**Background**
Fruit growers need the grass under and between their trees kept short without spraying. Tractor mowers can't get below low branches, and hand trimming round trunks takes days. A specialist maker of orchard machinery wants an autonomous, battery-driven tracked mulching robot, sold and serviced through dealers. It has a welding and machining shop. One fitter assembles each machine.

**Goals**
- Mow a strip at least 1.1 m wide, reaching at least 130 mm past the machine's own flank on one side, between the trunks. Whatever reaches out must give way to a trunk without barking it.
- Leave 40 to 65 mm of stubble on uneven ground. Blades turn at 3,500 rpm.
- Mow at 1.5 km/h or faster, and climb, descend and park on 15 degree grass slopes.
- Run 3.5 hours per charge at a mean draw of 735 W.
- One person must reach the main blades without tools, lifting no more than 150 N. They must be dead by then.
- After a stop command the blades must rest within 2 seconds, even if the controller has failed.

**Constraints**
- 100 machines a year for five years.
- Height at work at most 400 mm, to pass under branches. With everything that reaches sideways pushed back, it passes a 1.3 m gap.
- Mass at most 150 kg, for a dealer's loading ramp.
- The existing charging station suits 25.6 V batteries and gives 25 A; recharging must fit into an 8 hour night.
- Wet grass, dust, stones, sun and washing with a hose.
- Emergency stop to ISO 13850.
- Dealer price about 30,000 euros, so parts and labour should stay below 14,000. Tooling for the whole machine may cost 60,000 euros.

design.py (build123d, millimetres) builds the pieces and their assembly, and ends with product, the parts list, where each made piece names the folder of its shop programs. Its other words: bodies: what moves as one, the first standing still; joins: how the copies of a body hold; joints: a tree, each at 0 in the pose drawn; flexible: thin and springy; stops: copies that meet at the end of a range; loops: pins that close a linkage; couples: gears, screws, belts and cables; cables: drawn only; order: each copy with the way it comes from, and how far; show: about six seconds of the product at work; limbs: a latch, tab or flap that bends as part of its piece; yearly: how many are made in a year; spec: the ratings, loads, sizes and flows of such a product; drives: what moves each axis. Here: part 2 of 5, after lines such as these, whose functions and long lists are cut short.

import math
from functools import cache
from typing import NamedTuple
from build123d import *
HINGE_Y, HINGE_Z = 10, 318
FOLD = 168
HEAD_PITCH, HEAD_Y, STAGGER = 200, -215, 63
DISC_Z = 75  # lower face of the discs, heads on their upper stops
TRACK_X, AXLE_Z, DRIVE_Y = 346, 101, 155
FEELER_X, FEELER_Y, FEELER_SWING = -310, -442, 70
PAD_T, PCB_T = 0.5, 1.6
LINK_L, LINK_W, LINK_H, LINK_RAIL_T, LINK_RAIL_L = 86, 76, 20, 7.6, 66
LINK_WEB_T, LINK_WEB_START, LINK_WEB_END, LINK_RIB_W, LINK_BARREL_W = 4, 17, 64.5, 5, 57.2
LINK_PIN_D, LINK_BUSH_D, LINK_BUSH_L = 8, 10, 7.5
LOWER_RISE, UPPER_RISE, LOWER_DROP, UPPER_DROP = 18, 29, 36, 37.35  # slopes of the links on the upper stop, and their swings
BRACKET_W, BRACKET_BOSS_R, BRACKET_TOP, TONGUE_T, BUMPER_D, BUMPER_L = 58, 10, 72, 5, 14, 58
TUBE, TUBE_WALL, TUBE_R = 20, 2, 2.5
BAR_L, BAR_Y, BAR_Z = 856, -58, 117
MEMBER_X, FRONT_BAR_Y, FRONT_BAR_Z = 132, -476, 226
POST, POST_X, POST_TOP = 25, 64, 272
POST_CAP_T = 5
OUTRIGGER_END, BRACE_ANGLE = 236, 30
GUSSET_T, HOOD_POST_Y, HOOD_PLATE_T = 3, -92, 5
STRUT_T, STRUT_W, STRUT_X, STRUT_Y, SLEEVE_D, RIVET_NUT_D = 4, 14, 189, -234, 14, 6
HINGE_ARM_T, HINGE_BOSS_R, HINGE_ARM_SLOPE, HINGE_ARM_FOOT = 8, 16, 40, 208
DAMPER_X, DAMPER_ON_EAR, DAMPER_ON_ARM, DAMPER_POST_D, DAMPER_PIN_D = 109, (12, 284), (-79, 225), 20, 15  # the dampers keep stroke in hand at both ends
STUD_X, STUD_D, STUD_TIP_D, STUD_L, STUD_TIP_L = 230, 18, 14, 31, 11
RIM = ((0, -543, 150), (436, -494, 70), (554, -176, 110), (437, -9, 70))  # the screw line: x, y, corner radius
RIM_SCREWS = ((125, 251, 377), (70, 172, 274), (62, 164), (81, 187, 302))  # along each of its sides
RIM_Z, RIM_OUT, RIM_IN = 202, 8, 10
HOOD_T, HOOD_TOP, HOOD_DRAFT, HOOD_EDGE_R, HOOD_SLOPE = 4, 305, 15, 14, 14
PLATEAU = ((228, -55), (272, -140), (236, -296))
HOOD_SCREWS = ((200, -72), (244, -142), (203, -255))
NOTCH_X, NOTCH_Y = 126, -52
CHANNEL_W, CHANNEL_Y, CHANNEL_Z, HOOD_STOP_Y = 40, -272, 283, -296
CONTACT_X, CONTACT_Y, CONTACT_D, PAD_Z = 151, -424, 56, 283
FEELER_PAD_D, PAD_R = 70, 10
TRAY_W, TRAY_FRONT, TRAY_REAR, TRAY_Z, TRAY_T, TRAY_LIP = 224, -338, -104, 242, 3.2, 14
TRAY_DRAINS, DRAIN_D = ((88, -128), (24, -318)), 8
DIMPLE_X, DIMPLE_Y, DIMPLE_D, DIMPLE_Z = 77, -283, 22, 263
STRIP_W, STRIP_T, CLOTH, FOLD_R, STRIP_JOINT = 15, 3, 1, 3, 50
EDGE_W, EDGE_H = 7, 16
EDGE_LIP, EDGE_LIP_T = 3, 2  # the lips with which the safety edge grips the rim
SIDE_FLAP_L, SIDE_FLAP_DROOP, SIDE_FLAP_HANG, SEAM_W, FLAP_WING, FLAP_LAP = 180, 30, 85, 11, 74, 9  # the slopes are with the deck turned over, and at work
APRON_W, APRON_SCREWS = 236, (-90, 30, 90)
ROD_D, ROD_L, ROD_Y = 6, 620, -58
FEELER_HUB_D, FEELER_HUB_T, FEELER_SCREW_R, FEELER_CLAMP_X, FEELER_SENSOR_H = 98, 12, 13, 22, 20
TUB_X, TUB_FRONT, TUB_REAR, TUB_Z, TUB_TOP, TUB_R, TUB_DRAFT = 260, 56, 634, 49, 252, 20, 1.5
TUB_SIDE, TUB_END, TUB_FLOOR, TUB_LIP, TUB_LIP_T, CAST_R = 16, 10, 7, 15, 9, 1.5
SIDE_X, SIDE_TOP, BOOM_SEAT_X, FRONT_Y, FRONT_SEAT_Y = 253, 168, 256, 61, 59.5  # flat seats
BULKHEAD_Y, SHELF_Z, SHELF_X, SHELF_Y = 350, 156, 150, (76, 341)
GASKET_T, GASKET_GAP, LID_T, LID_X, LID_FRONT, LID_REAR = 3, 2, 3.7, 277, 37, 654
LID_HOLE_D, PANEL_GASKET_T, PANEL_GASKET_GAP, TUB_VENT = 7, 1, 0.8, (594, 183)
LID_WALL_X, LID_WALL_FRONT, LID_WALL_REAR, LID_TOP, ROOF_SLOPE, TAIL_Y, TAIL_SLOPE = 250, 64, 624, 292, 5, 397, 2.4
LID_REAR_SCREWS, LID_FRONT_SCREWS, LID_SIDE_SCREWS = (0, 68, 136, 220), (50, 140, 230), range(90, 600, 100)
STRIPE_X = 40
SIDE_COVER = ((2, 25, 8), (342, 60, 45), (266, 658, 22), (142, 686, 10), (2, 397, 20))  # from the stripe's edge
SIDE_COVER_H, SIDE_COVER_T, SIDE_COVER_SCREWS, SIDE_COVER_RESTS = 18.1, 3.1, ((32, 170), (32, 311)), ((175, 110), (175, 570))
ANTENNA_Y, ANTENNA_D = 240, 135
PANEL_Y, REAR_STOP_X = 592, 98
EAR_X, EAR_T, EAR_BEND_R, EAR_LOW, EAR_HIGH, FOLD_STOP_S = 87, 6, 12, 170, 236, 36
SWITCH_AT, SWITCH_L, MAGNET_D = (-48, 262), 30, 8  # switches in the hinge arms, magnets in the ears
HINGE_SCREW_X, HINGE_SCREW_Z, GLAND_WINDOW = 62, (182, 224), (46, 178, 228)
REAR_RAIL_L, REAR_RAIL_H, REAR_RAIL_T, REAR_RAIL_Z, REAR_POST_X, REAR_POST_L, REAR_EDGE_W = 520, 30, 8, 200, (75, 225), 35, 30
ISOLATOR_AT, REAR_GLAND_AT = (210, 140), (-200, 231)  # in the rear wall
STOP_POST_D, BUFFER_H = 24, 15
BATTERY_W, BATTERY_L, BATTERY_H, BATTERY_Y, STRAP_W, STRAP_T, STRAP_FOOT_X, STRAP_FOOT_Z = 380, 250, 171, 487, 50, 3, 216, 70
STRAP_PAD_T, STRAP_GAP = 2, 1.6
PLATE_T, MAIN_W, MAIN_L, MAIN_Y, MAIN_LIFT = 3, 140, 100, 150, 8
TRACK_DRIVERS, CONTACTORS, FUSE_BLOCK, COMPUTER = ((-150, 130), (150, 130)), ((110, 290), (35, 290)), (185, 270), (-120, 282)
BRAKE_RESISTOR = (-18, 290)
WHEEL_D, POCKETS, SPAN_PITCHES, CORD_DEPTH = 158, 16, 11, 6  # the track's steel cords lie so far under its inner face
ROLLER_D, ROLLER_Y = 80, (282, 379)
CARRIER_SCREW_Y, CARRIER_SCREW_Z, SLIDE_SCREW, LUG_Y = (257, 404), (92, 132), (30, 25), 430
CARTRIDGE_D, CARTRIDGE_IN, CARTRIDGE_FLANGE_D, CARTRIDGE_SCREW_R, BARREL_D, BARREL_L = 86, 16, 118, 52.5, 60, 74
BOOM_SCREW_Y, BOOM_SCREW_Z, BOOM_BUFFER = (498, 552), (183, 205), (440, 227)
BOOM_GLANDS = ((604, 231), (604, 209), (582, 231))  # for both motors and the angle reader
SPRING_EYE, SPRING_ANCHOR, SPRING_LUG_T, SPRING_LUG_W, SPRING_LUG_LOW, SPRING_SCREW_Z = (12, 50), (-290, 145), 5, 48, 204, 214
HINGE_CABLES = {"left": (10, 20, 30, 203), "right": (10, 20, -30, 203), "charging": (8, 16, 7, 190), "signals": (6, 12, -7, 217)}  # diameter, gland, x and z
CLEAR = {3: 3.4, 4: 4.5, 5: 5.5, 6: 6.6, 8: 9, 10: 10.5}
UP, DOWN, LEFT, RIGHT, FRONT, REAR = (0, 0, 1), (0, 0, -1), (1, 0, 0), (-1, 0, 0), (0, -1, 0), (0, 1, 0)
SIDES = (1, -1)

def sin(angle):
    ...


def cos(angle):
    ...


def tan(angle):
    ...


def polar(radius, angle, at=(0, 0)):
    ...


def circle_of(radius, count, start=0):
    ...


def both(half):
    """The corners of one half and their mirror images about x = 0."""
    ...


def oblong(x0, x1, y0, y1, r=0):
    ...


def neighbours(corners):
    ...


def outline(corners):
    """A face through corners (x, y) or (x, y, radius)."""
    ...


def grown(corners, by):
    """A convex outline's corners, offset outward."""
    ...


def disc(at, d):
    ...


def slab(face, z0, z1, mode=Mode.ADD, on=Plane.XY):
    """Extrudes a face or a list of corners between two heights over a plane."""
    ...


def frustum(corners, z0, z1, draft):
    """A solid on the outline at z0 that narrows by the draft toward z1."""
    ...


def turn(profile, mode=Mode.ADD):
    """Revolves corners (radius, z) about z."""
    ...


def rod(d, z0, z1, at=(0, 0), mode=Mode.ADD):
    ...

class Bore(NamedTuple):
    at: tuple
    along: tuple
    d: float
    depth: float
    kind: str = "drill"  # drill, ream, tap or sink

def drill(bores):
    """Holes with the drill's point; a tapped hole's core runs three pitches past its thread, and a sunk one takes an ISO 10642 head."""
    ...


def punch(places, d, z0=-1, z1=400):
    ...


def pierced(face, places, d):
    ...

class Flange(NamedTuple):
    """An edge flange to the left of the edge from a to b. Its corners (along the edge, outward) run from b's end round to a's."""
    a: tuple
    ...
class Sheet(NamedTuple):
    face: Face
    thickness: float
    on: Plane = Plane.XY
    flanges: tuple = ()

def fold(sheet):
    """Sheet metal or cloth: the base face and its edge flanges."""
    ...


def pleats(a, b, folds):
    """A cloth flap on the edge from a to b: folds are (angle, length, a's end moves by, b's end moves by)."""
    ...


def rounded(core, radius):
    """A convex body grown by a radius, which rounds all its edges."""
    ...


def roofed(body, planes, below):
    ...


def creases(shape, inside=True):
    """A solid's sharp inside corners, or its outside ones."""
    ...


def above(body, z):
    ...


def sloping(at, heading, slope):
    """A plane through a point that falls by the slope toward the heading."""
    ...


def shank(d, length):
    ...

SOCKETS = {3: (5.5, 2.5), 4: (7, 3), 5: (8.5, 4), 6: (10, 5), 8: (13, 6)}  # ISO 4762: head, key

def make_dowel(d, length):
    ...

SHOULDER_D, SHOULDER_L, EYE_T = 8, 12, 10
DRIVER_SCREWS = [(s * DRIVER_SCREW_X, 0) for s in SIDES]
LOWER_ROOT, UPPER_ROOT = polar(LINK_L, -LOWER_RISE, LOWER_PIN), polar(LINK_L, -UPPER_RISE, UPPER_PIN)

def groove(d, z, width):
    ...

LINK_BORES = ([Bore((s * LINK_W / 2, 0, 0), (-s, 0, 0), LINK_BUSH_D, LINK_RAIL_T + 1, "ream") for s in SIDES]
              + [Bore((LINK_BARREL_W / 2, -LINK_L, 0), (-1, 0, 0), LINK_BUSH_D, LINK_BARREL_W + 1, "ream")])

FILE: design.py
def link_casting():
    r, inner = LINK_H / 2, LINK_W / 2 - LINK_RAIL_T
    with BuildPart() as link:
        for x in (inner, -LINK_W / 2):
            slab([(r, -r, r), (r, r, r), (-LINK_RAIL_L, r, 3), (-LINK_RAIL_L, -r, 3)], x, x + LINK_RAIL_T, on=Plane.YZ)
        slab(oblong(-LINK_WEB_END, -LINK_WEB_START, -LINK_WEB_T / 2, LINK_WEB_T / 2), -inner, inner, on=Plane.YZ)
        for y in (-LINK_WEB_START, LINK_RIB_W - LINK_WEB_END):  # cross ribs
            slab([(y, 0), (y - LINK_RIB_W, 0), (y - LINK_RIB_W, 2 - r, 2), (y, 2 - r, 2)], -inner, inner, on=Plane.YZ)
        slab([(-LINK_L, 4), (2 - LINK_WEB_END, 4, 1), (2 - LINK_WEB_END, -4), (-LINK_L, -4)], -LINK_BARREL_W / 2, LINK_BARREL_W / 2, on=Plane.YZ)
        slab(disc((-LINK_L, 0), LINK_H), -LINK_BARREL_W / 2, LINK_BARREL_W / 2, on=Plane.YZ)
        fillet(creases(link.solid()), 0.6)
    return link.part


def make_link():
    with BuildPart() as link:
        add(link_casting())
        drill(LINK_BORES)
    return link.part


def bumper_place():
    """The bumper touches the lower link's web when the head is up, and the upper link's when it is down."""
    gap, fall = (BUMPER_D + LINK_WEB_T) / 2, UPPER_DROP - UPPER_RISE
    lower, upper = polar(gap, 90 - LOWER_RISE, LOWER_ROOT), polar(gap, fall - 90, UPPER_ROOT)
    y = (lower[1] - upper[1] + lower[0] * tan(LOWER_RISE) + upper[0] * tan(fall)) / (tan(LOWER_RISE) + tan(fall))
    return y, lower[1] + (lower[0] - y) * tan(LOWER_RISE)


BUMPER_Y, BUMPER_Z = bumper_place()
SEAT_Y, SEAT_Z = BAR_Y - HEAD_Y, BAR_Z + TUBE / 2 - DISC_Z  # the crossbar's middle and top, from the spindle


def bracket_corners():
    r, front, rear, root = BRACKET_BOSS_R, SEAT_Y - TUBE / 2, SEAT_Y + TUBE / 2, UPPER_ROOT[0] - BRACKET_BOSS_R
    return [(rear, SEAT_Z, 1), (rear, BRACKET_TOP, 4), (front - 8, UPPER_ROOT[1] + r, 10), (root, UPPER_ROOT[1] + r, r), (root, BUMPER_Z + TONGUE_T / 2, 3),
            (BUMPER_Y - 3, BUMPER_Z + TONGUE_T / 2), (BUMPER_Y - 3, BUMPER_Z - TONGUE_T / 2), (LOWER_ROOT[0] - r, BUMPER_Z - TONGUE_T / 2, 3),
            (LOWER_ROOT[0] - r, LOWER_ROOT[1] - r, r), (front, LOWER_ROOT[1] - r, 8), (front, SEAT_Z, 0.5)]


BRACKET_BORES = [*[Bore((BRACKET_W / 2, *root), (-1, 0, 0), LINK_PIN_D, BRACKET_W + 1, "ream") for root in (LOWER_ROOT, UPPER_ROOT)], Bore((0, SEAT_Y, SEAT_Z), UP, 8, 25, "tap")]


def make_link_bracket():
    with BuildPart() as bracket:
        slab(bracket_corners(), -BRACKET_W / 2, BRACKET_W / 2, on=Plane.YZ)
        drill(BRACKET_BORES)
    return bracket.part


def bumper_section():
    return disc((0, 0), BUMPER_D).cut(outline(oblong(-3, BUMPER_D, -TONGUE_T / 2, TONGUE_T / 2))).face()


def make_link_bumper():
    with BuildPart() as bumper:
        slab(bumper_section(), -BUMPER_L / 2, BUMPER_L / 2, on=Plane.YZ)
    return bumper.part


# ---------------------------------------------------------------- deck frame
class Cut(NamedTuple):
    """A length of square tube along z, its ends mitred about y."""
    side: float
    length: float
    start: float = 0
    end: float = 0


def saw(cut):
    h = cut.side / 2
    slab(outline(oblong(-h, h, -h, h, TUBE_R)).cut(outline(oblong(TUBE_WALL - h, h - TUBE_WALL, TUBE_WALL - h, h - TUBE_WALL, TUBE_R - TUBE_WALL))), -cut.side, cut.length + cut.side)
    ends = [(s * cut.side, z + s * cut.side * tan(mitre)) for z, mitre, ways in ((0, cut.start, (-1, 1)), (cut.length, cut.end, SIDES)) for s in ways]
    slab(ends, -cut.side, cut.side, Mode.INTERSECT, Plane.XZ)


def tube(cut, bores=()):
    with BuildPart() as part:
        saw(cut)
        if bores:
            drill(bores)
    return part.part


BAR_FRONT, BAR_TOP = BAR_Y - TUBE / 2, BAR_Z + TUBE / 2
MEMBER_RUN, MEMBER_RISE = BAR_Y - FRONT_BAR_Y - TUBE, FRONT_BAR_Z - BAR_Z
MEMBER_SLOPE = math.degrees(math.atan2(MEMBER_RISE, MEMBER_RUN))
STUB_X, STUB_L = MEMBER_X + TUBE, STAGGER - TUBE
HOOD_UNDER = HOOD_TOP - HOOD_T
CROSSBAR = Cut(TUBE, BAR_L - TUBE, -45, 45)
MEMBER = Cut(TUBE, math.hypot(MEMBER_RUN, MEMBER_RISE), MEMBER_SLOPE, MEMBER_SLOPE)
FRONT_BAR = Cut(TUBE, 2 * MEMBER_X + TUBE)
HINGE_POST = Cut(POST, POST_TOP - POST_CAP_T - BAR_TOP + TUBE)
OUTRIGGER = Cut(TUBE, OUTRIGGER_END - MEMBER_X - TUBE / 2, 0, BRACE_ANGLE)
STUB = Cut(TUBE, STUB_L)
BRACE = Cut(TUBE, STAGGER / cos(BRACE_ANGLE), BRACE_ANGLE, BRACE_ANGLE)
HOOD_POST = Cut(TUBE, HOOD_UNDER - HOOD_PLATE_T - BAR_TOP - GUSSET_T)
CROSSBAR_BORES = ([Bore((0, TUBE / 2, CROSSBAR.length / 2 + 2 * k * HEAD_PITCH), (0, -1, 0), SLEEVE_D, TUBE + 1) for k in (-1, 0, 1)]
                  + [Bore((-TUBE / 2, 0, CROSSBAR.length / 2 - x), LEFT, RIVET_NUT_D, 5) for x in APRON_SCREWS])
OUTRIGGER_BORES = [Bore((0, TUBE / 2, HEAD_PITCH - MEMBER_X - TUBE / 2), (0, -1, 0), SLEEVE_D, TUBE + 1)]


def make_crossbar():
    return tube(CROSSBAR, CROSSBAR_BORES)


def make_lengthwise_member():
    return tube(MEMBER)


def make_front_bar():
    return tube(FRONT_BAR)


def make_hinge_post():
    return tube(HINGE_POST)


def make_outrigger():
    return tube(OUTRIGGER, OUTRIGGER_BORES)


def make_outrigger_stub():
    return tube(STUB)


def make_brace():
    return tube(BRACE)


def make_hood_post():
    return tube(HOOD_POST)


def sleeve_profile():
    """It takes the clamp of a link bracket's screw through the tube."""
    r = SLEEVE_D / 2 - 0.05
    return [(4.25, 0), (r - 0.5, 0), (r, 0.5), (r, TUBE - 0.5), (r - 0.5, TUBE), (4.25, TUBE)]


def make_crush_sleeve():
    with BuildPart() as sleeve:
        turn(sleeve_profile())
    return sleeve.part


def make_rivet_nut():
    with BuildPart() as nut:
        r = RIVET_NUT_D / 2
        turn([(2.35, 0.5), (3.45, 0.5), (3.45, 0), (r, 0), (r, -7.6), (r - 0.4, -8), (2, -8), (2, -3.5), (2.35, -3.5)])
    return nut.part


def plate(sheet, bores=()):
    with BuildPart() as part:
        fold(sheet)
        if bores:
            drill(bores)
    return part.part


def gusset_sheet():
    inner, front = STUB_X - 5, BAR_FRONT - STUB_L + 1
    face = outline([(inner, BAR_Y, 3), (OUTRIGGER_END + 42, BAR_Y, 3), (OUTRIGGER_END + 14, front, 3), (inner, front, 3)])
    return Sheet(pierced(face, [(HEAD_PITCH, HOOD_POST_Y)], 8), GUSSET_T)  # the hole drains the hood post


def make_gusset():
    return plate(gusset_sheet())


def hood_plate_sheet():
    rear, side, front = HOOD_SCREWS
    face = outline([(rear[0] - 18, rear[1] + 10, 8), (rear[0] + 12, rear[1] + 10, 8), (side[0] + 12, side[1], 12), (front[0] + 9, front[1] - 11, 8), (rear[0] - 18, front[1] - 11, 8)])
    return Sheet(face.cut(outline([(197, -116, 6), (234, -144, 6), (197, -250, 4)])).face(), HOOD_PLATE_T)


HOOD_PLATE_BORES = [Bore((*p, HOOD_PLATE_T), DOWN, 5, HOOD_PLATE_T + 2, "tap") for p in HOOD_SCREWS]


def make_hood_plate():
    return plate(hood_plate_sheet(), HOOD_PLATE_BORES)


POST_CAPS = [(s * POST_X, BAR_FRONT - POST / 2) for s in SIDES]
POST_CAP_BORE = Bore((0, 0, POST_CAP_T), DOWN, 5, POST_CAP_T + 2, "tap")


def post_cap_sheet():
    """It closes a hinge post, and the tray is screwed to it."""
    return Sheet(outline(oblong(-POST / 2, POST / 2, -POST / 2, POST / 2, TUBE_R)), POST_CAP_T)


def make_post_cap():
    return plate(post_cap_sheet(), [POST_CAP_BORE])


def hood_strut_sheet():
    """From a lengthwise member's side up to the front of the hood plate."""
    side, foot, top, w = MEMBER_X + TUBE / 2, BAR_Z + (BAR_FRONT - STRUT_Y) * tan(MEMBER_SLOPE), HOOD_UNDER - HOOD_PLATE_T, STRUT_W / 2
    return Sheet(outline([(side, foot - 8), (side + 8, foot - 6, 4), (side + 13, foot + 36, 20), (STRUT_X + w, top), (STRUT_X - w, top), (side, foot + 40)]), STRUT_T, Plane.XZ.offset(-STRUT_T / 2))


def make_hood_strut():
    return plate(hood_strut_sheet())


HINGE = (HINGE_Y, HINGE_Z)
HINGE_PIN_D, HINGE_BUSH_D = 12, 14
HINGE_ARM_X = POST_X + POST / 2
HINGE_ARM_BORES = [Bore((HINGE_ARM_T, *HINGE), (-1, 0, 0), HINGE_BUSH_D, HINGE_ARM_T + 1, "ream"), Bore((HINGE_ARM_T, *SWITCH_AT), (-1, 0, 0), 8, HINGE_ARM_T + 3, "tap")]


def hinge_arm_sheet():
    r, foot = HINGE_BOSS_R, BAR_FRONT - POST + 4
    nose = [(*polar(r * math.sqrt(2), HINGE_ARM_SLOPE + s * 45, HINGE), r) for s in (-1, 1)]
    shoulder = (foot, nose[1][1] - (nose[1][0] - foot) * tan(HINGE_ARM_SLOPE), 4)
    waist = polar(60, 180 + HINGE_ARM_SLOPE, nose[0])
    return Sheet(outline([*nose, shoulder, (foot, HINGE_ARM_FOOT, 4), (BAR_FRONT + 2, HINGE_ARM_FOOT, 4), (*waist, 40)]), HINGE_ARM_T, Plane.YZ)


def make_hinge_arm():
    return plate(hinge_arm_sheet(), HINGE_ARM_BORES)


DAMPER_POST_L = DAMPER_X - EYE_T / 2 - HINGE_ARM_X - HINGE_ARM_T
DAMPER_GROOVE = (14.3, DAMPER_POST_L + EYE_T + 0.3, 1.1)  # DIN 471


def damper_post_profile():
    r, pin, end = DAMPER_POST_D / 2, DAMPER_PIN_D / 2, DAMPER_GROOVE[1] + 3
    return [(0, 0), (r - 1.5, 0), (r, 1.5), (r, DAMPER_POST_L), (pin, DAMPER_POST_L), (pin, end - 0.5), (pin - 0.5, end), (0, end)]


def make_damper_post():
    with BuildPart() as post:
        turn(damper_post_profile())
        groove(*DAMPER_GROOVE)
    return post.part


def stud_profile():
    r, tip, step = STUD_D / 2, STUD_TIP_D / 2, STUD_L - STUD_TIP_L
    return [(0, 0), (r - 1.5, 0), (r, 1.5), (r, step - 1), (r - 1, step), (tip, step), (tip, STUD_L - 1), (tip - 1, STUD_L), (0, STUD_L)]


def make_stop_stud():
    with BuildPart() as stud:
        turn(stud_profile())
    return stud.part


# ---------------------------------------------------------------- hood, tray, strips and skirts
RIM_LINE = both(RIM)


def on_rim(side, along, out=0, hand=1):
    """A place so far along one side of the rim, and so far outside the screw line."""
    a, b = (Vector(c[0], c[1]) for c in RIM_LINE[side:side + 2])
    way = (b - a).normalized()
    p = a + way * along + Vector(way.Y, -way.X) * out
    return (hand * p.X, p.Y)


APEX_SCREW = (0, RIM[0][1] + 1)
FRONT_SCREWS = [APEX_SCREW, *[on_rim(0, s, hand=h) for h in SIDES for s in RIM_SCREWS[0]]]
SIDE_SCREWS = [on_rim(k, s) for k in (1, 2, 3) for s in RIM_SCREWS[k]]
ALL_SIDE_SCREWS = [(h * x, y) for h in SIDES for x, y in SIDE_SCREWS]
HOOD_TOP_SCREWS = [(h * x, y) for h in SIDES for x, y in HOOD_SCREWS]
DIMPLES = [(h * DIMPLE_X, DIMPLE_Y) for h in SIDES]
CONTACTS = [(h * CONTACT_X, CONTACT_Y) for h in SIDES]
FEELER = (FEELER_X, FEELER_Y)
NOTCH = oblong(-NOTCH_X, NOTCH_X, NOTCH_Y, 40, 11)
HOOD_HOLES = [(FRONT_SCREWS + ALL_SIDE_SCREWS, RIM_Z + HOOD_T, 6.5), (HOOD_TOP_SCREWS + DIMPLES, HOOD_TOP, 6.5),
              (CONTACTS, PAD_Z, 16.3), ([FEELER], PAD_Z, 16.3), ([(0, HOOD_STOP_Y)], CHANNEL_Z, 22.3)]

EDGE_LEAD = [(*on_rim(0, 352, out, -1), RIM_Z + HOOD_T + EDGE_LIP_T + 1.6) for out in (RIM_OUT, -RIM_IN + 2, -32)]  # the safety edge's lead
EDGE_LEAD_BORE = Bore(EDGE_LEAD[1], tuple((Vector(EDGE_LEAD[2]) - Vector(EDGE_LEAD[1])).normalized()), 3.2, 10)


@cache
def hood_skin(inset):
    """The hood's dome, so far under its outside: steep walls, a flat top, five falling facets, three pads and the stop button's channel."""
    rear, widest, front = PLATEAU
    facets = [sloping((0, front[1], HOOD_TOP), -90, HOOD_SLOPE)]
    for a, b in ((widest, rear), (front, widest)):
        heading = math.degrees(math.atan2(a[0] - b[0], b[1] - a[1]))
        facets += [sloping((*a, HOOD_TOP), heading, HOOD_SLOPE), sloping((-a[0], a[1], HOOD_TOP), 180 - heading, HOOD_SLOPE)]
    foot = grown(RIM_LINE, -RIM_IN - HOOD_EDGE_R / cos(HOOD_DRAFT) + 20 * tan(HOOD_DRAFT))
    with BuildPart() as skin:
        core = roofed(frustum(foot, RIM_Z + HOOD_T - 20, HOOD_TOP - HOOD_EDGE_R, HOOD_DRAFT), facets, HOOD_EDGE_R)
        add(above(rounded(core, HOOD_EDGE_R - inset), RIM_Z))
        for at, d in (*[(p, CONTACT_D + 14) for p in CONTACTS], (FEELER, FEELER_PAD_D)):
            r = d / 2 - inset * tan(37.5)
            section = Plane.XZ.location * outline([(0, 0), (r, 0, PAD_R - inset), (r + 35 * tan(15), -35), (0, -35)])
            add(Pos(*at, PAD_Z - inset) * Solid.revolve(section, 360, Axis.Z))
        w = CHANNEL_W / 2 + inset * tan(37.5)
        add(frustum(oblong(-w, w, CONTACT_Y - 20, CHANNEL_Y + w - CHANNEL_W / 2, 6 + inset * tan(37.5)), CHANNEL_Z - inset, HOOD_TOP + 5, -15), mode=Mode.SUBTRACT)
        fillet([edge for edge in skin.edges(Select.NEW) if edge.center().Z > CHANNEL_Z - inset + 1], PAD_R - inset)
    return skin.part


def make_hood():
    with BuildPart() as hood:
        add(hood_skin(0))
        slab(grown(RIM_LINE, RIM_OUT), RIM_Z, RIM_Z + HOOD_T)
        add(hood_skin(HOOD_T), mode=Mode.SUBTRACT)
        slab(NOTCH, RIM_Z, HOOD_TOP, Mode.SUBTRACT)
        for places, z, d in HOOD_HOLES:
            punch(places, d, z - 8, z + 1)
        drill([EDGE_LEAD_BORE])
    return hood.part


TRAY_TOP = POST_TOP + TRAY_T
TRAY_RIM = oblong(-TRAY_W / 2 - TRAY_LIP, TRAY_W / 2 + TRAY_LIP, TRAY_FRONT - TRAY_LIP, BAR_FRONT - 4)
BOX_Y, BOX_SCREWS = -180, ((0, -235), (0, -125))
TRAY_HOLES = [(DIMPLES, DIMPLE_Z, CLEAR[5]), (BOX_SCREWS, TRAY_Z + TRAY_T, CLEAR[4]), (POST_CAPS, TRAY_TOP, 6.5), (both(TRAY_DRAINS), TRAY_Z + TRAY_T, DRAIN_D)]


@cache
def tray_skin(inset):
    with BuildPart() as skin:
        floor = grown(oblong(-TRAY_W / 2, TRAY_W / 2, TRAY_FRONT, TRAY_REAR, 26), -8)
        add(rounded(frustum(floor, TRAY_Z + 8, TRAY_TOP + 10, -10), 8 - inset).split(Plane.XY.offset(TRAY_TOP), Keep.BOTTOM))
        for at in DIMPLES:
            r, high = DIMPLE_D / 2 + (inset - TRAY_T) * tan(27.5), DIMPLE_Z - TRAY_T + inset
            add(Solid.make_cone(r + (high - TRAY_Z) * tan(35), r, high - TRAY_Z, Plane((*at, TRAY_Z))), mode=Mode.SUBTRACT)
    return skin.part


def make_deck_tray():
    with BuildPart() as tray:
        add(tray_skin(0))
        slab(TRAY_RIM, POST_TOP, TRAY_TOP)
        add(tray_skin(TRAY_T), mode=Mode.SUBTRACT)
        for places, z, d in TRAY_HOLES:
            punch(places, d, z - 5, z + 1)
    return tray.part


def band(inner, outer, region):
    """Part of the rim between two offsets from the screw line."""
    ring = outline(grown(RIM_LINE, outer)).cut(outline(grown(RIM_LINE, inner)))
    return ring.face().intersect(outline(region)).faces()[0]


def front_region(start=0):
    joint = [on_rim(1, STRIP_JOINT - 0.5, out) for out in (60, -60)]
    half = [(joint[0][0], -600), *joint]
    return [(start, -600), *half, (start, joint[1][1])] if start else both(half)


SIDE_REGION = [on_rim(1, STRIP_JOINT + 0.5, -60), on_rim(1, STRIP_JOINT + 0.5, 60), (700, -400), (700, 40), (NOTCH_X + 2, 40), (NOTCH_X + 2, -300)]
FRONT_STRIP_Z, SIDE_STRIP_Z = RIM_Z - 2 * CLOTH - STRIP_T, RIM_Z - CLOTH - STRIP_T


def front_strip_sheet():
    return Sheet(pierced(band(-STRIP_W / 2, RIM_OUT, front_region()), FRONT_SCREWS, CLEAR[5]), STRIP_T)


def side_strip_sheet():
    return Sheet(pierced(band(-STRIP_W / 2, STRIP_W / 2, SIDE_REGION), SIDE_SCREWS, CLEAR[5]), STRIP_T)


def make_front_strip():
    return plate(front_strip_sheet())


def make_side_strip():
    return plate(side_strip_sheet())


def flap(side, start, end, out, hand, folds):
    """A flap on the rim, pointing outward if it starts outside the screw line."""
    a, b = on_rim(side, start, out, hand), on_rim(side, end, out, hand)
    if hand * out < 0:
        return pleats(a, b, folds)
    return pleats(b, a, [(angle, length, -right, -left) for angle, length, left, right in folds])


def front_skirt_sheet():
    hem, tongue = -14, on_rim(0, 68, -14)
    corner = lambda hand: [on_rim(*at, hand) for at in ((0, 394, -60), (0, 394, 80), (1, STRIP_JOINT - 0.5, 80), (1, STRIP_JOINT - 0.5, -60))]
    face = band(hem, STRIP_W / 2, front_region()).fuse(outline([(0, RIM[0][1]), tongue, (-tongue[0], tongue[1])]), *[band(-44, 0, corner(hand)) for hand in SIDES]).face()
    flaps = [pleats((-tongue[0], tongue[1]), tongue, [(-18, 22, 0, 0), (14, 30, 0, 0), (20, 12, 3, -3)])]
    for hand in SIDES:
        flaps += [flap(0, 90, 165, hem, hand, [(-12, 26, 0, 0), (8, 38, 0, 0), (10, 22, 18, -10)]), flap(0, 167, 243, hem, hand, [(-8, 24, 0, 0), (16, 50, 0, 0)]),
                  flap(0, 266, 392, hem, hand, [(-14, 22, 0, 0), (50, 36, 0, -4), (-36, 44, 0, -6)])]
    return Sheet(pierced(face, FRONT_SCREWS, 6), CLOTH, flanges=tuple(flaps))


def make_front_skirt():
    return plate(front_skirt_sheet())


def inner_skirt_sheet():
    face = pierced(band(-18, STRIP_W / 2, front_region()), FRONT_SCREWS, 6)
    return Sheet(face, CLOTH, flanges=tuple(flap(0, 24, 330, -18, hand, [(65, 37, 0, 0), (-65, 96, 2, -12)]) for hand in SIDES))


def make_inner_skirt():
    return plate(inner_skirt_sheet())


SKIRT_HEM = RIM_OUT + 1
SKIRT_FLAPS = ((80, 36, 24), (80, 56, 48))  # length and the slopes of both halves, at the rear corner and the rear
SEAM = [on_rim(side, along, SKIRT_HEM + SEAM_W) for side, along in ((1, 200), (1, 311), (2, 28), (2, 183))]
SIDE_FLAPS = dict(zip(("Fore flap", "Corner flap", "Aft flap"), zip(SEAM, SEAM[1:])))


def side_skirt_sheet(hand):
    """A band on the rim, with a flap that has folded inward, a seam for the three long side flaps, and two flaps at the rear."""
    hem = [on_rim(side, along, SKIRT_HEM) for side, along in ((1, 200), (2, 183), (2, 186), (3, 18), (3, 314))]
    start, rear = on_rim(1, STRIP_JOINT + 0.5, SKIRT_HEM), hem[2:]
    face = outline([start, hem[0], *SEAM, *hem[1:], on_rim(3, 314, -40), on_rim(1, STRIP_JOINT + 0.5, -40)]).cut(outline(grown(RIM_LINE, -STRIP_W / 2))).face()
    turns = [*[(180 - back.get_angle(on)) / 2 for _, back, on, _ in neighbours(hem)[2:-1]], 0]
    flaps = [flap(1, STRIP_JOINT + 3, 196, SKIRT_HEM, hand, [(-112, 66, -26, 0), (-28, 13, 4, 0)])]
    for a, b, (drop, upper, lower), first, last in zip(rear, rear[1:], SKIRT_FLAPS, turns, turns[1:]):
        a, b = (Vector(hand * p[0], p[1]) for p in (a, b))
        a, b = (tuple(p)[:2] for p in (a + (b - a).normalized() * 1.5, b - (b - a).normalized() * 1.5))
        ends = (last, first) if hand > 0 else (first, last)
        folds = [(angle, drop / 2, -drop / 2 * cos(slope) * tan(ends[0]), drop / 2 * cos(slope) * tan(ends[1])) for angle, slope in ((-upper, upper), (upper - lower, lower))]
        flaps.append(pleats(b, a, folds) if hand > 0 else pleats(a, b, folds))
    face = pierced(face, SIDE_SCREWS, 6)
    return Sheet(face if hand > 0 else -face.rotate(Axis.Y, 180), CLOTH, flanges=tuple(flaps))


def side_flap_sheet(name):
    """A tab that is sewn under the skirt's seam, and the flap along +y; the corner flap's wings lap over its neighbours when they hang."""
    w, wing = math.dist(*SIDE_FLAPS[name]) / 2 - 1, FLAP_WING * (name == "Corner flap")
    tab = outline([(3 - w, -SEAM_W), (w - 3, -SEAM_W), (w, CLOTH), (-w, CLOTH)])
    return Sheet(tab, CLOTH, flanges=(pleats((-w, CLOTH), (w, CLOTH), [(SIDE_FLAP_DROOP, SIDE_FLAP_L, -wing, wing)]),))


def make_fore_flap():
    return plate(side_flap_sheet("Fore flap"))


def make_corner_flap():
    return plate(side_flap_sheet("Corner flap"))


def make_aft_flap():
    return plate(side_flap_sheet("Aft flap"))


def make_left_skirt():
    return plate(side_skirt_sheet(1))


def make_right_skirt():
    return plate(side_skirt_sheet(-1))


def apron_strip_sheet():
    return Sheet(pierced(outline(oblong(-APRON_W / 2, APRON_W / 2, -STRIP_W / 2, STRIP_W / 2, 2)), [(x, 0) for x in APRON_SCREWS], CLEAR[4]), STRIP_T, Plane.XZ)


def make_apron_strip():
    return plate(apron_strip_sheet())


def apron_sheet():
    w, h = APRON_W / 2, TUBE / 2
    face = pierced(outline(oblong(-w, w, -h, h)), [(x, 0) for x in APRON_SCREWS], 7.5)
    return Sheet(face, CLOTH, Plane.XZ, (pleats((w, -h), (-w, -h), [(-80, 45, 0, 0), (22, 38, 0, 0), (-14, 18, 12, -14)]),))


def make_rear_apron():
    return plate(apron_sheet())


def make_front_safety_edge():
    """Its foot is a channel that grips hood, skirts and strip, so that the whole rim backs it."""
    low, high = FRONT_STRIP_Z - EDGE_LIP_T, FRONT_STRIP_Z - EDGE_LIP_T + EDGE_H
    with BuildPart() as edge:
        slab(band(RIM_OUT, RIM_OUT + EDGE_W, front_region()), low, high)
        for z in (low, RIM_Z + HOOD_T):
            slab(band(RIM_OUT - EDGE_LIP, RIM_OUT + 1, front_region()), z, z + EDGE_LIP_T)
        for z in (low, high - 2):
            slab(band(RIM_OUT + EDGE_W - 2, RIM_OUT + EDGE_W + 1, grown(front_region(), 1)), z, z + 2, Mode.SUBTRACT)
    return edge.part


def panel_unit(profile, thread, cable=6):
    """A bought unit on a threaded neck, with a way for its cable."""
    with BuildPart() as unit:
        turn([(0, -14), (thread / 2, -14), (thread / 2, 0), *profile])
        punch([(0, 0)], cable, -14, -4)
    return unit.part


def make_stop_button():
    with BuildPart() as button:
        turn([(0, -32), (9.5, -32), (9.5, -14), (11, -14), (11, 0), (14.5, 0), (14.5, 9), (9, 10), (9, 15), (15, 16), (15, 26, 6), (0, 28)])
    return button.part


def make_charging_contact():
    with BuildPart() as contact:
        add(panel_unit([(CONTACT_D / 2 - 5, 0), (CONTACT_D / 2, 1), (CONTACT_D / 2, 14, 3), (0, 14)], 16))
        slab(oblong(-2, 2, -CONTACT_D / 2, CONTACT_D / 2), 12, 14, Mode.SUBTRACT)
    return contact.part


FEELER_SCREWS = circle_of(FEELER_SCREW_R, 3, 90)
FEELER_HUB_Z = FEELER_SENSOR_H + 5


def make_feeler_sensor():
    with BuildPart() as sensor:
        add(panel_unit([(32, 0), (32, FEELER_SENSOR_H, 3), (0, FEELER_SENSOR_H)], 16))
        punch([(0, 0)], 12.1, 2)
    return sensor.part


def make_feeler_shaft():
    with BuildPart() as shaft:
        turn([(0, 2), (6, 2), (6, FEELER_SENSOR_H + 0.5), (19, FEELER_SENSOR_H + 0.5), (19, FEELER_HUB_Z), (0, FEELER_HUB_Z)])
        punch(FEELER_SCREWS, 4, FEELER_SENSOR_H)
    return shaft.part


FEELER_CLAMPS = [(s * FEELER_CLAMP_X, ROD_Y) for s in SIDES]
ROD_Z = 4.5  # in the hub
FEELER_HUB_BORES = ([Bore((-FEELER_CLAMP_X - 12, ROD_Y, ROD_Z), (1, 0, 0), ROD_D + 0.1, 2 * FEELER_CLAMP_X + 24)]
                    + [Bore((*p, FEELER_HUB_T), DOWN, 5, FEELER_HUB_T - ROD_Z, "tap") for p in FEELER_CLAMPS] + [Bore((*p, FEELER_HUB_T), DOWN, CLEAR[4], FEELER_HUB_T + 1) for p in FEELER_SCREWS])


def feeler_hub_corners():
    r = FEELER_HUB_D / 2
    return both([(FEELER_CLAMP_X + 9, ROD_Y - 9, 6), (FEELER_CLAMP_X + 9, ROD_Y + 12, 10), (r, -16, 30), (r, r, r)])


def feeler_hub_sheet():
    return Sheet(outline(feeler_hub_corners()), FEELER_HUB_T)


def make_feeler_hub():
    return plate(feeler_hub_sheet(), FEELER_HUB_BORES)


def make_feeler_rod():
    return make_dowel(ROD_D, ROD_L)

def cased(width, length, height, screws, thread):
    """A bought unit in a case, screwed on from below."""
    with BuildPart() as unit:
        slab(oblong(-width / 2, width / 2, -length / 2, length / 2, 4), 0, height)
        chamfer(unit.faces().sort_by(Axis.Z)[-1].edges(), 1.5)
        punch(screws, thread, z1=10)
    return unit.part


BOX_PORTS, BOX_PLUG_SHARE = (-48, -24, 0, 24, 48), 0.8


def make_distributor():
    with BuildPart() as box:
        add(cased(50, 134, 24, [(x, y - BOX_Y) for x, y in BOX_SCREWS], 4))
        for y in BOX_PORTS:
            slab(disc((y, 13), 14), -36, 36, on=Plane.YZ)
        for d, _, x, _ in HINGE_CABLES.values():  # the plugs of the cables over the hinge
            slab(oblong(BOX_PLUG_SHARE * x - 0.7 * d, BOX_PLUG_SHARE * x + 0.7 * d, 30, 60, 3), 24, 50)
        slab(oblong(-14, 14, 2, 18, 3), 24, 46)  # the deck switches' plugs
    return box.part


# ---------------------------------------------------------------- chassis
WHEEL_R = WHEEL_D / 2
TRACK_PITCH = math.pi * (WHEEL_D + 2 * CORD_DEPTH) / POCKETS  # at the cords, where the track keeps its length
SPAN = SPAN_PITCHES * TRACK_PITCH
IDLER_Y = round(DRIVE_Y + SPAN, 1)
ROLLER_Z = AXLE_Z - WHEEL_R + ROLLER_D / 2
TRACK_MID = TRACK_X - SIDE_X
FLOOR_Z, LID_Z = TUB_Z + TUB_FLOOR, TUB_TOP + GASKET_GAP
TUB_OUTLINE = oblong(-TUB_X, TUB_X, TUB_FRONT, TUB_REAR, TUB_R)
LIP_OUTLINE = grown(TUB_OUTLINE, TUB_LIP)
CARTRIDGE_SCREWS = circle_of(CARTRIDGE_SCREW_R, 4, 45)
CARRIER_SCREWS = [(y, z) for y in CARRIER_SCREW_Y for z in CARRIER_SCREW_Z]
SLIDE_SCREWS = [(s * SLIDE_SCREW[0], k * SLIDE_SCREW[1]) for s in SIDES for k in SIDES]
BOOM_SCREWS = [(y, z) for y in BOOM_SCREW_Y for z in BOOM_SCREW_Z]
SPRING_SCREWS = [(SPRING_ANCHOR[1] + s * SPRING_LUG_W / 4, SPRING_SCREW_Z) for s in SIDES]
HINGE_SCREWS = [(s * HINGE_SCREW_X, z) for s in SIDES for z in HINGE_SCREW_Z]
SHELF_SCREWS = [(s * SHELF_X, y) for s in SIDES for y in SHELF_Y]
STRAP_SCREWS = [(s * STRAP_FOOT_X, BATTERY_Y) for s in SIDES]
FLAP_SCREW = (LID_REAR_SCREWS[-1], TUB_REAR + TUB_LIP / 2)
LID_SCREWS = (both([(x, FLAP_SCREW[1]) for x in LID_REAR_SCREWS]) + both([(x, TUB_FRONT - TUB_LIP / 2) for x in LID_FRONT_SCREWS])
              + both([(TUB_X + TUB_LIP / 2, y) for y in LID_SIDE_SCREWS]))
POST_THREAD, POST_THREAD_L, POST_SEAT_D = 12, 15, 30
HINGE_SEAT = oblong(-EAR_X - 12, EAR_X + 12, EAR_LOW - 4, EAR_HIGH + 4, 10)
BOOM_SEAT_TOP = EAR_HIGH + 3
REAR_POSTS = both([(x, REAR_RAIL_Z) for x in REAR_POST_X])
OUT_OF_REAR, INTO_REAR = ((0, s * cos(TUB_DRAFT), -s * sin(TUB_DRAFT)) for s in SIDES)


def on_rear_wall(x, z):
    return (x, TUB_REAR - (TUB_TOP - z) * tan(TUB_DRAFT), z)


def tub_side_bores(side):
    places = ([((DRIVE_Y + u, AXLE_Z + v), 6) for u, v in CARTRIDGE_SCREWS] + [(p, 8) for p in CARRIER_SCREWS] + [((IDLER_Y + u, AXLE_Z + v), 8) for u, v in SLIDE_SCREWS])
    bores = [Bore((side * SIDE_X, *p), (-side, 0, 0), d, 17, "tap") for p, d in places]
    if side < 0:
        bores += [Bore((-BOOM_SEAT_X, *p), (1, 0, 0), 8, 17, "tap") for p in (*BOOM_SCREWS, *SPRING_SCREWS, BOOM_BUFFER)]
        bores += [Bore((-BOOM_SEAT_X, *p), (1, 0, 0), 12, 17, "tap") for p in (*BOOM_GLANDS, TUB_VENT)]
    return bores


TUB_FRONT_BORES = ([Bore((x, FRONT_SEAT_Y, z), (0, 1, 0), 8, 14, "tap") for x, z in HINGE_SCREWS]
                   + [Bore((x, FRONT_SEAT_Y, z), (0, 1, 0), gland, 12, "tap") for _, gland, x, z in HINGE_CABLES.values()]
                   + [Bore((s * STUD_X, FRONT_Y, BAR_Z), (0, 1, 0), POST_THREAD, POST_THREAD_L + 3, "tap") for s in SIDES])
TUB_REAR_BORES = ([Bore(on_rear_wall(*p), INTO_REAR, 8, TUB_END + 3, "tap") for p in REAR_POSTS]
                  + [Bore(on_rear_wall(*REAR_GLAND_AT), INTO_REAR, 12, TUB_END + 3, "tap"), Bore(on_rear_wall(*ISOLATOR_AT), INTO_REAR, 22.3, TUB_END + 1)])
TUB_TOP_BORES = [Bore((*p, TUB_TOP), DOWN, 5, TUB_LIP_T + 4, "tap") for p in LID_SCREWS]
TUB_INNER_BORES = [Bore((*p, SHELF_Z), DOWN, 6, 12, "tap") for p in SHELF_SCREWS] + [Bore((*p, STRAP_FOOT_Z), DOWN, 6, 14, "tap") for p in STRAP_SCREWS]


@cache
def tub_room(stock=0):
    """The inside of the chassis, less its bulkhead, ribs and bosses."""
    inside = grown(oblong(TUB_SIDE - TUB_X, TUB_X - TUB_SIDE, TUB_FRONT + TUB_END, TUB_REAR - TUB_END, 14), stock * tan(TUB_DRAFT))
    with BuildPart() as room:
        add(frustum(inside, TUB_TOP + stock, FLOOR_Z, TUB_DRAFT))
        fillet(room.faces().sort_by(Axis.Z)[0].edges(), CAST_R)
        walls = [(oblong(-TUB_X, TUB_X, BULKHEAD_Y - 3, BULKHEAD_Y + 3), SHELF_Z)]
        walls += [(oblong(x - 2.5, x + 2.5, TUB_FRONT, BULKHEAD_Y), FLOOR_Z + 10) for x in (-SHELF_X, 0, SHELF_X)]
        walls += [(oblong(x - 8, x + 8, min(y - 8, TUB_FRONT + 4 if y < DRIVE_Y else y), y + 8, 7), SHELF_Z) for x, y in SHELF_SCREWS]
        walls += [(oblong(s * HINGE_SCREW_X - 9, s * HINGE_SCREW_X + 9, TUB_FRONT, FRONT_SEAT_Y + 22, 8), EAR_HIGH) for s in SIDES]
        walls += [(oblong(*sorted((s * (STUD_X - 12), s * TUB_X)), TUB_FRONT, FRONT_Y + 28, 8), BAR_Z + 14) for s in SIDES]
        walls += [(oblong(x - 12, x + 12, y - 12, y + 12, 11), STRAP_FOOT_Z) for x, y in STRAP_SCREWS]
        add([frustum(corners, top, FLOOR_Z - 1, -TUB_DRAFT) for corners, top in walls], mode=Mode.SUBTRACT)
        fillet([edge for edge in creases(room.solid(), inside=False) if edge.center().Z < TUB_TOP - 1], CAST_R)
    return room.part


def tub_casting(stock=0):
    """The tub as it leaves the die, whose slide forms the flat seats on the front; stock is left on the lip."""
    neck, lip = TUB_TOP - TUB_LIP_T - 2, TUB_TOP - TUB_LIP_T
    sections = [*[(z, (z - TUB_TOP) * tan(TUB_DRAFT)) for z in (TUB_Z, neck)], *[(z, TUB_LIP + (z - TUB_TOP) * tan(3)) for z in (lip, TUB_TOP + stock)]]
    with BuildPart() as tub:
        add(Solid.make_loft([Pos(0, 0, z) * outline(grown(TUB_OUTLINE, by)).outer_wire() for z, by in sections], ruled=True))
        fillet(creases(tub.solid()), CAST_R)
        add(tub_room(stock), mode=Mode.SUBTRACT)
        slab(HINGE_SEAT, -FRONT_SEAT_Y, -TUB_FRONT, Mode.SUBTRACT, Plane.XZ)
        for s in SIDES:
            slab(disc((s * STUD_X, BAR_Z), POST_SEAT_D), -FRONT_Y, -TUB_FRONT, Mode.SUBTRACT, Plane.XZ)
    return tub.part


AXLE_BORES = [Bore((s * SIDE_X, DRIVE_Y, AXLE_Z), (-s, 0, 0), CARTRIDGE_D, CARTRIDGE_IN) for s in SIDES]
TUB_BORES = tub_side_bores(1) + tub_side_bores(-1) + TUB_FRONT_BORES + TUB_REAR_BORES + TUB_TOP_BORES + TUB_INNER_BORES


def make_chassis():
    with BuildPart() as tub:
        add(tub_casting())
        for s in SIDES:  # the milled seats
            slab(oblong(0, 2 * TUB_REAR, 0, SIDE_TOP), *sorted((s * SIDE_X, s * TUB_X)), Mode.SUBTRACT, Plane.YZ)
        slab(oblong(0, 2 * TUB_REAR, 0, BOOM_SEAT_TOP), -TUB_X, -BOOM_SEAT_X, Mode.SUBTRACT, Plane.YZ)
        drill(AXLE_BORES + TUB_BORES)
    return tub.part


def lid_gasket_sheet():
    return Sheet(pierced(outline(LIP_OUTLINE).cut(outline(grown(TUB_OUTLINE, -6))).face(), LID_SCREWS, 10.4), GASKET_T)


def make_lid_gasket():
    return plate(lid_gasket_sheet())


LID_OUTLINE = oblong(-LID_X, LID_X, LID_FRONT, LID_REAR, 36)
LID_EDGE_R, LID_DRAFT = 8, 8
ROOFS = [Pos(s * STRIPE_X, 0, LID_TOP) * Rot(0, s * ROOF_SLOPE, 0) for s in SIDES]
TAIL = Pos(0, TAIL_Y, LID_TOP) * Rot(-TAIL_SLOPE, 0, 0)
ANTENNA = Pos(0, ANTENNA_Y, LID_TOP)
PANEL, REAR_STOP = (TAIL * Pos(x, PANEL_Y - TAIL_Y) for x in (0, REAR_STOP_X))
COVER_POSTS = [roof * Pos(s * x, y) for roof, s in zip(ROOFS, SIDES) for x, y in SIDE_COVER_SCREWS]


def point(place, at=(0, 0, 0)):
    return [round(v, 3) for v in (place * Pos(*at)).position]


def way(place, along=UP):
    return [round(v, 6) for v in (place * Pos(*along)).position - place.position]


LID_BORES = [Bore(point(p), way(p, DOWN), d, LID_T + 2) for p, d in ((ANTENNA, 16.3), (PANEL, 16.3), (REAR_STOP, 22.3), *[(p, CLEAR[5]) for p in COVER_POSTS])]


@cache
def lid_skin(inset):
    foot = grown(oblong(-LID_WALL_X, LID_WALL_X, LID_WALL_FRONT, LID_WALL_REAR, 30), -LID_EDGE_R + 2)
    core = roofed(frustum(foot, LID_Z - 10, LID_TOP - LID_EDGE_R, LID_DRAFT), [Plane(p) for p in (*ROOFS, TAIL)], LID_EDGE_R)
    return above(rounded(core, LID_EDGE_R - inset), LID_Z)


def make_chassis_lid():
    with BuildPart() as lid:
        add(lid_skin(0))
        slab(LID_OUTLINE, LID_Z, LID_Z + LID_T)
        add(lid_skin(LID_T), mode=Mode.SUBTRACT)
        punch(LID_SCREWS, LID_HOLE_D)
        drill(LID_BORES)
    return lid.part


COVER_EDGE_R, COVER_FACET, COVER_FACET_SLOPE, COVER_GAP, TRIM = 6, 85, 6, PANEL_GASKET_GAP, 5
COVER_LIFT = SIDE_COVER_H - SIDE_COVER_T


@cache
def side_cover_skin(inset, hand, trim=0):
    (_, front, rear, *_), corners = SIDE_COVER, [(hand * x, y, r) for x, y, r in SIDE_COVER]
    heading = math.degrees(math.atan2(front[0] - rear[0], hand * (rear[1] - front[1])))
    facet = sloping((hand * (front[0] - COVER_FACET), front[1], SIDE_COVER_H), heading, COVER_FACET_SLOPE)
    core = roofed(frustum(grown(corners, 0.5 - COVER_EDGE_R), -TRIM, SIDE_COVER_H - COVER_EDGE_R, 6), [facet], COVER_EDGE_R)
    return above(rounded(core, COVER_EDGE_R - inset), -trim)


def side_cover_bores(hand):
    return [Bore((hand * x, y, SIDE_COVER_H), DOWN, 6, SIDE_COVER_T + 2) for x, y in SIDE_COVER_SCREWS]


def side_cover(hand):
    with BuildPart() as cover:
        add(side_cover_skin(0, hand))
        add(side_cover_skin(SIDE_COVER_T, hand), mode=Mode.SUBTRACT)
        drill(side_cover_bores(hand))
    return cover.part


def make_left_cover():
    return side_cover(1)


def make_right_cover():
    return side_cover(-1)


MOUNT_T, MOUNT_STUD = 4, 12


def make_antenna_mount():
    return panel_unit([(20, 0), (20, MOUNT_T), (8, MOUNT_T), (8, MOUNT_T + MOUNT_STUD), (0, MOUNT_T + MOUNT_STUD)], 16, 4)


def make_antenna():
    r, foot = ANTENNA_D / 2, SIDE_COVER_H + 1 - MOUNT_T
    with BuildPart() as antenna:
        turn([(8, 0), (30, 0), (30, foot), (r, foot), (r, foot + 14, 10), (30, foot + 24, 60), (0, foot + 24), (0, MOUNT_STUD + 2), (8, MOUNT_STUD + 2)])
    return antenna.part


def make_status_panel():
    with BuildPart() as panel:
        slab(oblong(-55, 55, -16, 16, 15), 0, 8)
        fillet(panel.faces().sort_by(Axis.Z)[-1].edges(), 3)
        rod(16, -14, 0)
        punch([(0, 0)], 5, -14, -4)
    return panel.part


REAR_RAIL_BORES = [Bore((x, 0, REAR_RAIL_T), DOWN, CLEAR[8], REAR_RAIL_T + 1, "sink") for x, _ in REAR_POSTS]


def make_edge_rail():
    """It carries the rear safety edge, which stands about 20 behind the covers' tips."""
    with BuildPart() as rail_bar:
        slab(oblong(-REAR_RAIL_L / 2, REAR_RAIL_L / 2, -REAR_RAIL_H / 2, REAR_RAIL_H / 2), 0, REAR_RAIL_T)
        drill(REAR_RAIL_BORES)
    return rail_bar.part


def make_rear_safety_edge():
    h = REAR_RAIL_H / 2
    with BuildPart() as edge:
        slab([(-h, 0), (h, 0), (h, REAR_EDGE_W, 12), (-h, REAR_EDGE_W, 12)], -REAR_RAIL_L / 2, REAR_RAIL_L / 2, on=Plane.YZ)
    return edge.part


ISOLATOR_L, ISOLATOR_STUDS = 48, ((0, -9), (0, 9))


def make_isolator():
    """Its body and studs stand inside the wall, its key outside."""
    with BuildPart() as switch:
        turn([(0, -24), (9, -24), (9, -16), (11, -16), (11, 0), (18, 0), (18, ISOLATOR_L - 10, 3), (0, ISOLATOR_L - 10)])
        slab(oblong(-3, 3, -9, 9, 2), -40, -24)
        for at in ISOLATOR_STUDS:
            rod(10, ISOLATOR_L - 10, ISOLATOR_L, at)
    return switch.part


def rear_flap_sheet():
    corners = [(-15, -9, 3), (42, -9, 3), (64, 30, 3), (63, 42, 3), (11, 70, 3), (-10, 92, 8), (-34, 94, 2), (-34, 83, 2), (-16, 81, 4), (0, 63, 3), (-15, 20, 3)]
    return Sheet(pierced(outline(corners), [(0, 0)], 6), CLOTH)


def make_rear_flap():
    return plate(rear_flap_sheet())


FOLD_STOP = polar(HINGE_BOSS_R + SOCKETS[8][0] / 2, HINGE_ARM_SLOPE + 90 - FOLD, polar(FOLD_STOP_S, HINGE_ARM_SLOPE + 180 - FOLD, HINGE))
EAR_BORES = [Bore((s * (EAR_X + EAR_T), *at), (-s, 0, 0), d, EAR_T + 3, kind) for s in SIDES
             for at, d, kind in ((HINGE, HINGE_PIN_D, "ream"), (FOLD_STOP, 8, "tap"), (SWITCH_AT, MAGNET_D + 0.1, "drill"), (DAMPER_ON_EAR, CLEAR[10], "drill"))]
EAR_BORES += [Bore((x, FRONT_SEAT_Y, z), FRONT, CLEAR[8], EAR_T + 1) for x, z in HINGE_SCREWS]


def hinge_bracket_sheet():
    x, root, r, (stop_y, stop_z), (switch_y, switch_z), waist = EAR_X - EAR_BEND_R, FRONT_SEAT_Y - EAR_T - EAR_BEND_R, HINGE_BOSS_R, FOLD_STOP, SWITCH_AT, HINGE_Y + 14
    ear = [(waist + 4, EAR_LOW, 10), (switch_y - 16, switch_z, 10), (HINGE_Y - r, HINGE_Z + r, r), (stop_y + 14, stop_z + 14, 11), (stop_y + 10, stop_z - 12, 10),
           (waist, stop_z - 22, 8), (waist, EAR_HIGH, 5)]
    face = outline(oblong(-x, x, EAR_LOW, EAR_HIGH)).cut(outline(oblong(-GLAND_WINDOW[0], *GLAND_WINDOW, 8))).face()
    ears = (Flange((x, EAR_HIGH), (x, EAR_LOW), 90, EAR_BEND_R, [(EAR_HIGH - z, root - y, r) for y, z, r in ear]),
            Flange((-x, EAR_LOW), (-x, EAR_HIGH), 90, EAR_BEND_R, [(z - EAR_LOW, root - y, r) for y, z, r in reversed(ear)]))
    return Sheet(face, EAR_T, Plane.XZ.offset(-FRONT_SEAT_Y), ears)


def make_hinge_bracket():
    return plate(hinge_bracket_sheet(), EAR_BORES)


POST_L = FRONT_Y - (BAR_Y + TUBE / 2 + STUD_L) - BUFFER_H
POST_BORE = Bore((0, 0, POST_L), DOWN, 8, 20, "tap")
POST_RELIEF, POST_FLATS, POST_FLAT_L = (9.8, -3, 3), 21, 14


def stop_post_profile():
    r, thread = STOP_POST_D / 2, POST_THREAD / 2
    return [(0, -POST_THREAD_L), (thread - 1, -POST_THREAD_L), (thread, 1 - POST_THREAD_L), (thread, 0), (r - 0.5, 0), (r, 0.5), (r, POST_L - 0.5), (r - 0.5, POST_L), (0, POST_L)]


def make_stop_post():
    with BuildPart() as post:
        turn(stop_post_profile())
        groove(*POST_RELIEF)
        for s in SIDES:
            slab(oblong(s * POST_FLATS / 2, s * STOP_POST_D, -STOP_POST_D, STOP_POST_D), POST_L - POST_FLAT_L, POST_L, Mode.SUBTRACT)
        drill([POST_BORE])
    return post.part


def make_buffer():
    with BuildPart() as buffer:
        shank(8, 16)
        turn([(0, 0), (12.5, 0), (12.5, BUFFER_H, 2), (0, BUFFER_H)])
    return buffer.part


BATTERY_TOP = FLOOR_Z + BATTERY_H
TERMINALS = [(s * 60, 20 - BATTERY_L / 2) for s in SIDES]


def make_battery():
    with BuildPart() as battery:
        slab(oblong(-BATTERY_W / 2, BATTERY_W / 2, -BATTERY_L / 2, BATTERY_L / 2, 10), 0, BATTERY_H)
        chamfer(battery.edges().filter_by(Plane.XY), 3)
        for at in TERMINALS:
            rod(20, BATTERY_H, BATTERY_H + 12, at)
    return battery.part


def battery_strap_sheet():
    x, w, top = BATTERY_W / 2 - 1, STRAP_W / 2, BATTERY_TOP + STRAP_GAP
    drop, heel = top - STRAP_FOOT_Z - 3 * STRAP_T, x + 3 * STRAP_T
    foot = Flange((0, drop), (STRAP_W, drop), 90, STRAP_T, [(STRAP_W, 32, 6), (0, 32, 6)], holes=((w, STRAP_FOOT_X - heel, 8),))
    legs = tuple(Flange((s * x, s * w), (s * x, -s * w), -90, STRAP_T, [foot.b, foot.a], (foot,)) for s in SIDES)
    return Sheet(outline(oblong(-x, x, -w, w)), STRAP_T, Plane.XY.offset(top), legs)


def make_battery_strap():
    return plate(battery_strap_sheet())


def strap_pad_sheet():
    return Sheet(outline(oblong(10 - BATTERY_W / 2, BATTERY_W / 2 - 10, -STRAP_W / 2, STRAP_W / 2, 3)), STRAP_PAD_T)


def make_strap_pad():
    return plate(strap_pad_sheet())


MAIN_SCREWS = [(s * (MAIN_W / 2 - 5), k * (MAIN_L / 2 - 5)) for s in (-1, 0, 1) for k in SIDES]
MAIN_PLUGS = {"supply": (52, 40), "computer": (-52, 40), "coils": (15, 40), "deck": (-31, 40), "boom": (-61, 20), "panel": (-13, 40), "stop": (34, 40), "edge": (-61, -20),
              "left brake": (30, -41), "right brake": (-30, -41)}
CASE_SCREWS = [(0, s * 20) for s in SIDES]
CASES = (*CONTACTORS, FUSE_BLOCK, COMPUTER, BRAKE_RESISTOR)
MOTOR_LEAD_HOLES = [(s * 118, 205) for s in SIDES]
PLATE_BORES = [Bore((x + u, y + v, PLATE_T), DOWN, 3, PLATE_T + 1.5, "tap") for (x, y), screws in (*[(p, DRIVER_SCREWS) for p in TRACK_DRIVERS], ((0, MAIN_Y), MAIN_SCREWS)) for u, v in screws]


def electronics_plate_sheet():
    x, front, notch = TUB_X - TUB_SIDE - 14, SHELF_Y[0] - 6, HINGE_SCREW_X + 20
    face = outline(both([(notch, front + 20, 6), (notch, front, 4), (x, front, 16), (x, BULKHEAD_Y + 4, 8)]))
    face = pierced(pierced(face, SHELF_SCREWS, CLEAR[6] + 0.4), MOTOR_LEAD_HOLES, 36)
    return Sheet(pierced(face, [(x + u, y + v) for x, y in CASES for u, v in CASE_SCREWS], CLEAR[4]), PLATE_T)


def make_electronics_plate():
    return plate(electronics_plate_sheet(), PLATE_BORES)


def make_main_board():
    with BuildPart() as board:
        slab(pierced(outline(oblong(-MAIN_W / 2, MAIN_W / 2, -MAIN_L / 2, MAIN_L / 2)), MAIN_SCREWS, 3.2), 0, PCB_T)
    return board.part


CONTACTOR_STUDS = dict(zip(("common", "make", "break"), circle_of(12, 3, -90)))
RESISTOR_H, RESISTOR_TAGS = 26, ((0, 26), (0, -26))


def make_contactor():
    with BuildPart() as contactor:
        add(cased(44, 58, 14, CASE_SCREWS, 4))
        rod(40, 14, 48)
        for at in CONTACTOR_STUDS.values():
            rod(10, 48, 56, at)
    return contactor.part


def make_brake_resistor():
    with BuildPart() as resistor:
        add(cased(46, 66, RESISTOR_H, CASE_SCREWS, 4))
        for x in (-16, -10, 10, 16):
            slab(oblong(x - 1.5, x + 1.5, -40, 40), 14, RESISTOR_H, Mode.SUBTRACT)
    return resistor.part


def make_fuse_block():
    with BuildPart() as block:
        add(cased(56, 120, 22, CASE_SCREWS, 4))
        for k in range(8):
            slab(oblong(-10, 10, 13 * k - 48, 13 * k - 43), 22, 32)
    return block.part


def make_computer():
    with BuildPart() as computer:
        add(cased(140, 96, 36, CASE_SCREWS, 4))
        for k in range(-5, 6):
            slab(oblong(10 * k - 1.5, 10 * k + 1.5, -42, 42), 36, 44)
    return computer.part


# ---------------------------------------------------------------- tracks and their drives
def track_stations():
    """Where the lugs stand on the track's inner face, y outward."""
    arc = [Rot(0, 0, 360 * k / POCKETS) * Pos(0, WHEEL_R) for k in range(POCKETS // 2)]
    half = arc + [Rot(0, 0, 180) * Pos(-k * TRACK_PITCH, WHEEL_R) for k in range(SPAN_PITCHES)]
    return half + [Pos(SPAN, 0) * Rot(0, 0, 180) * p for p in half]
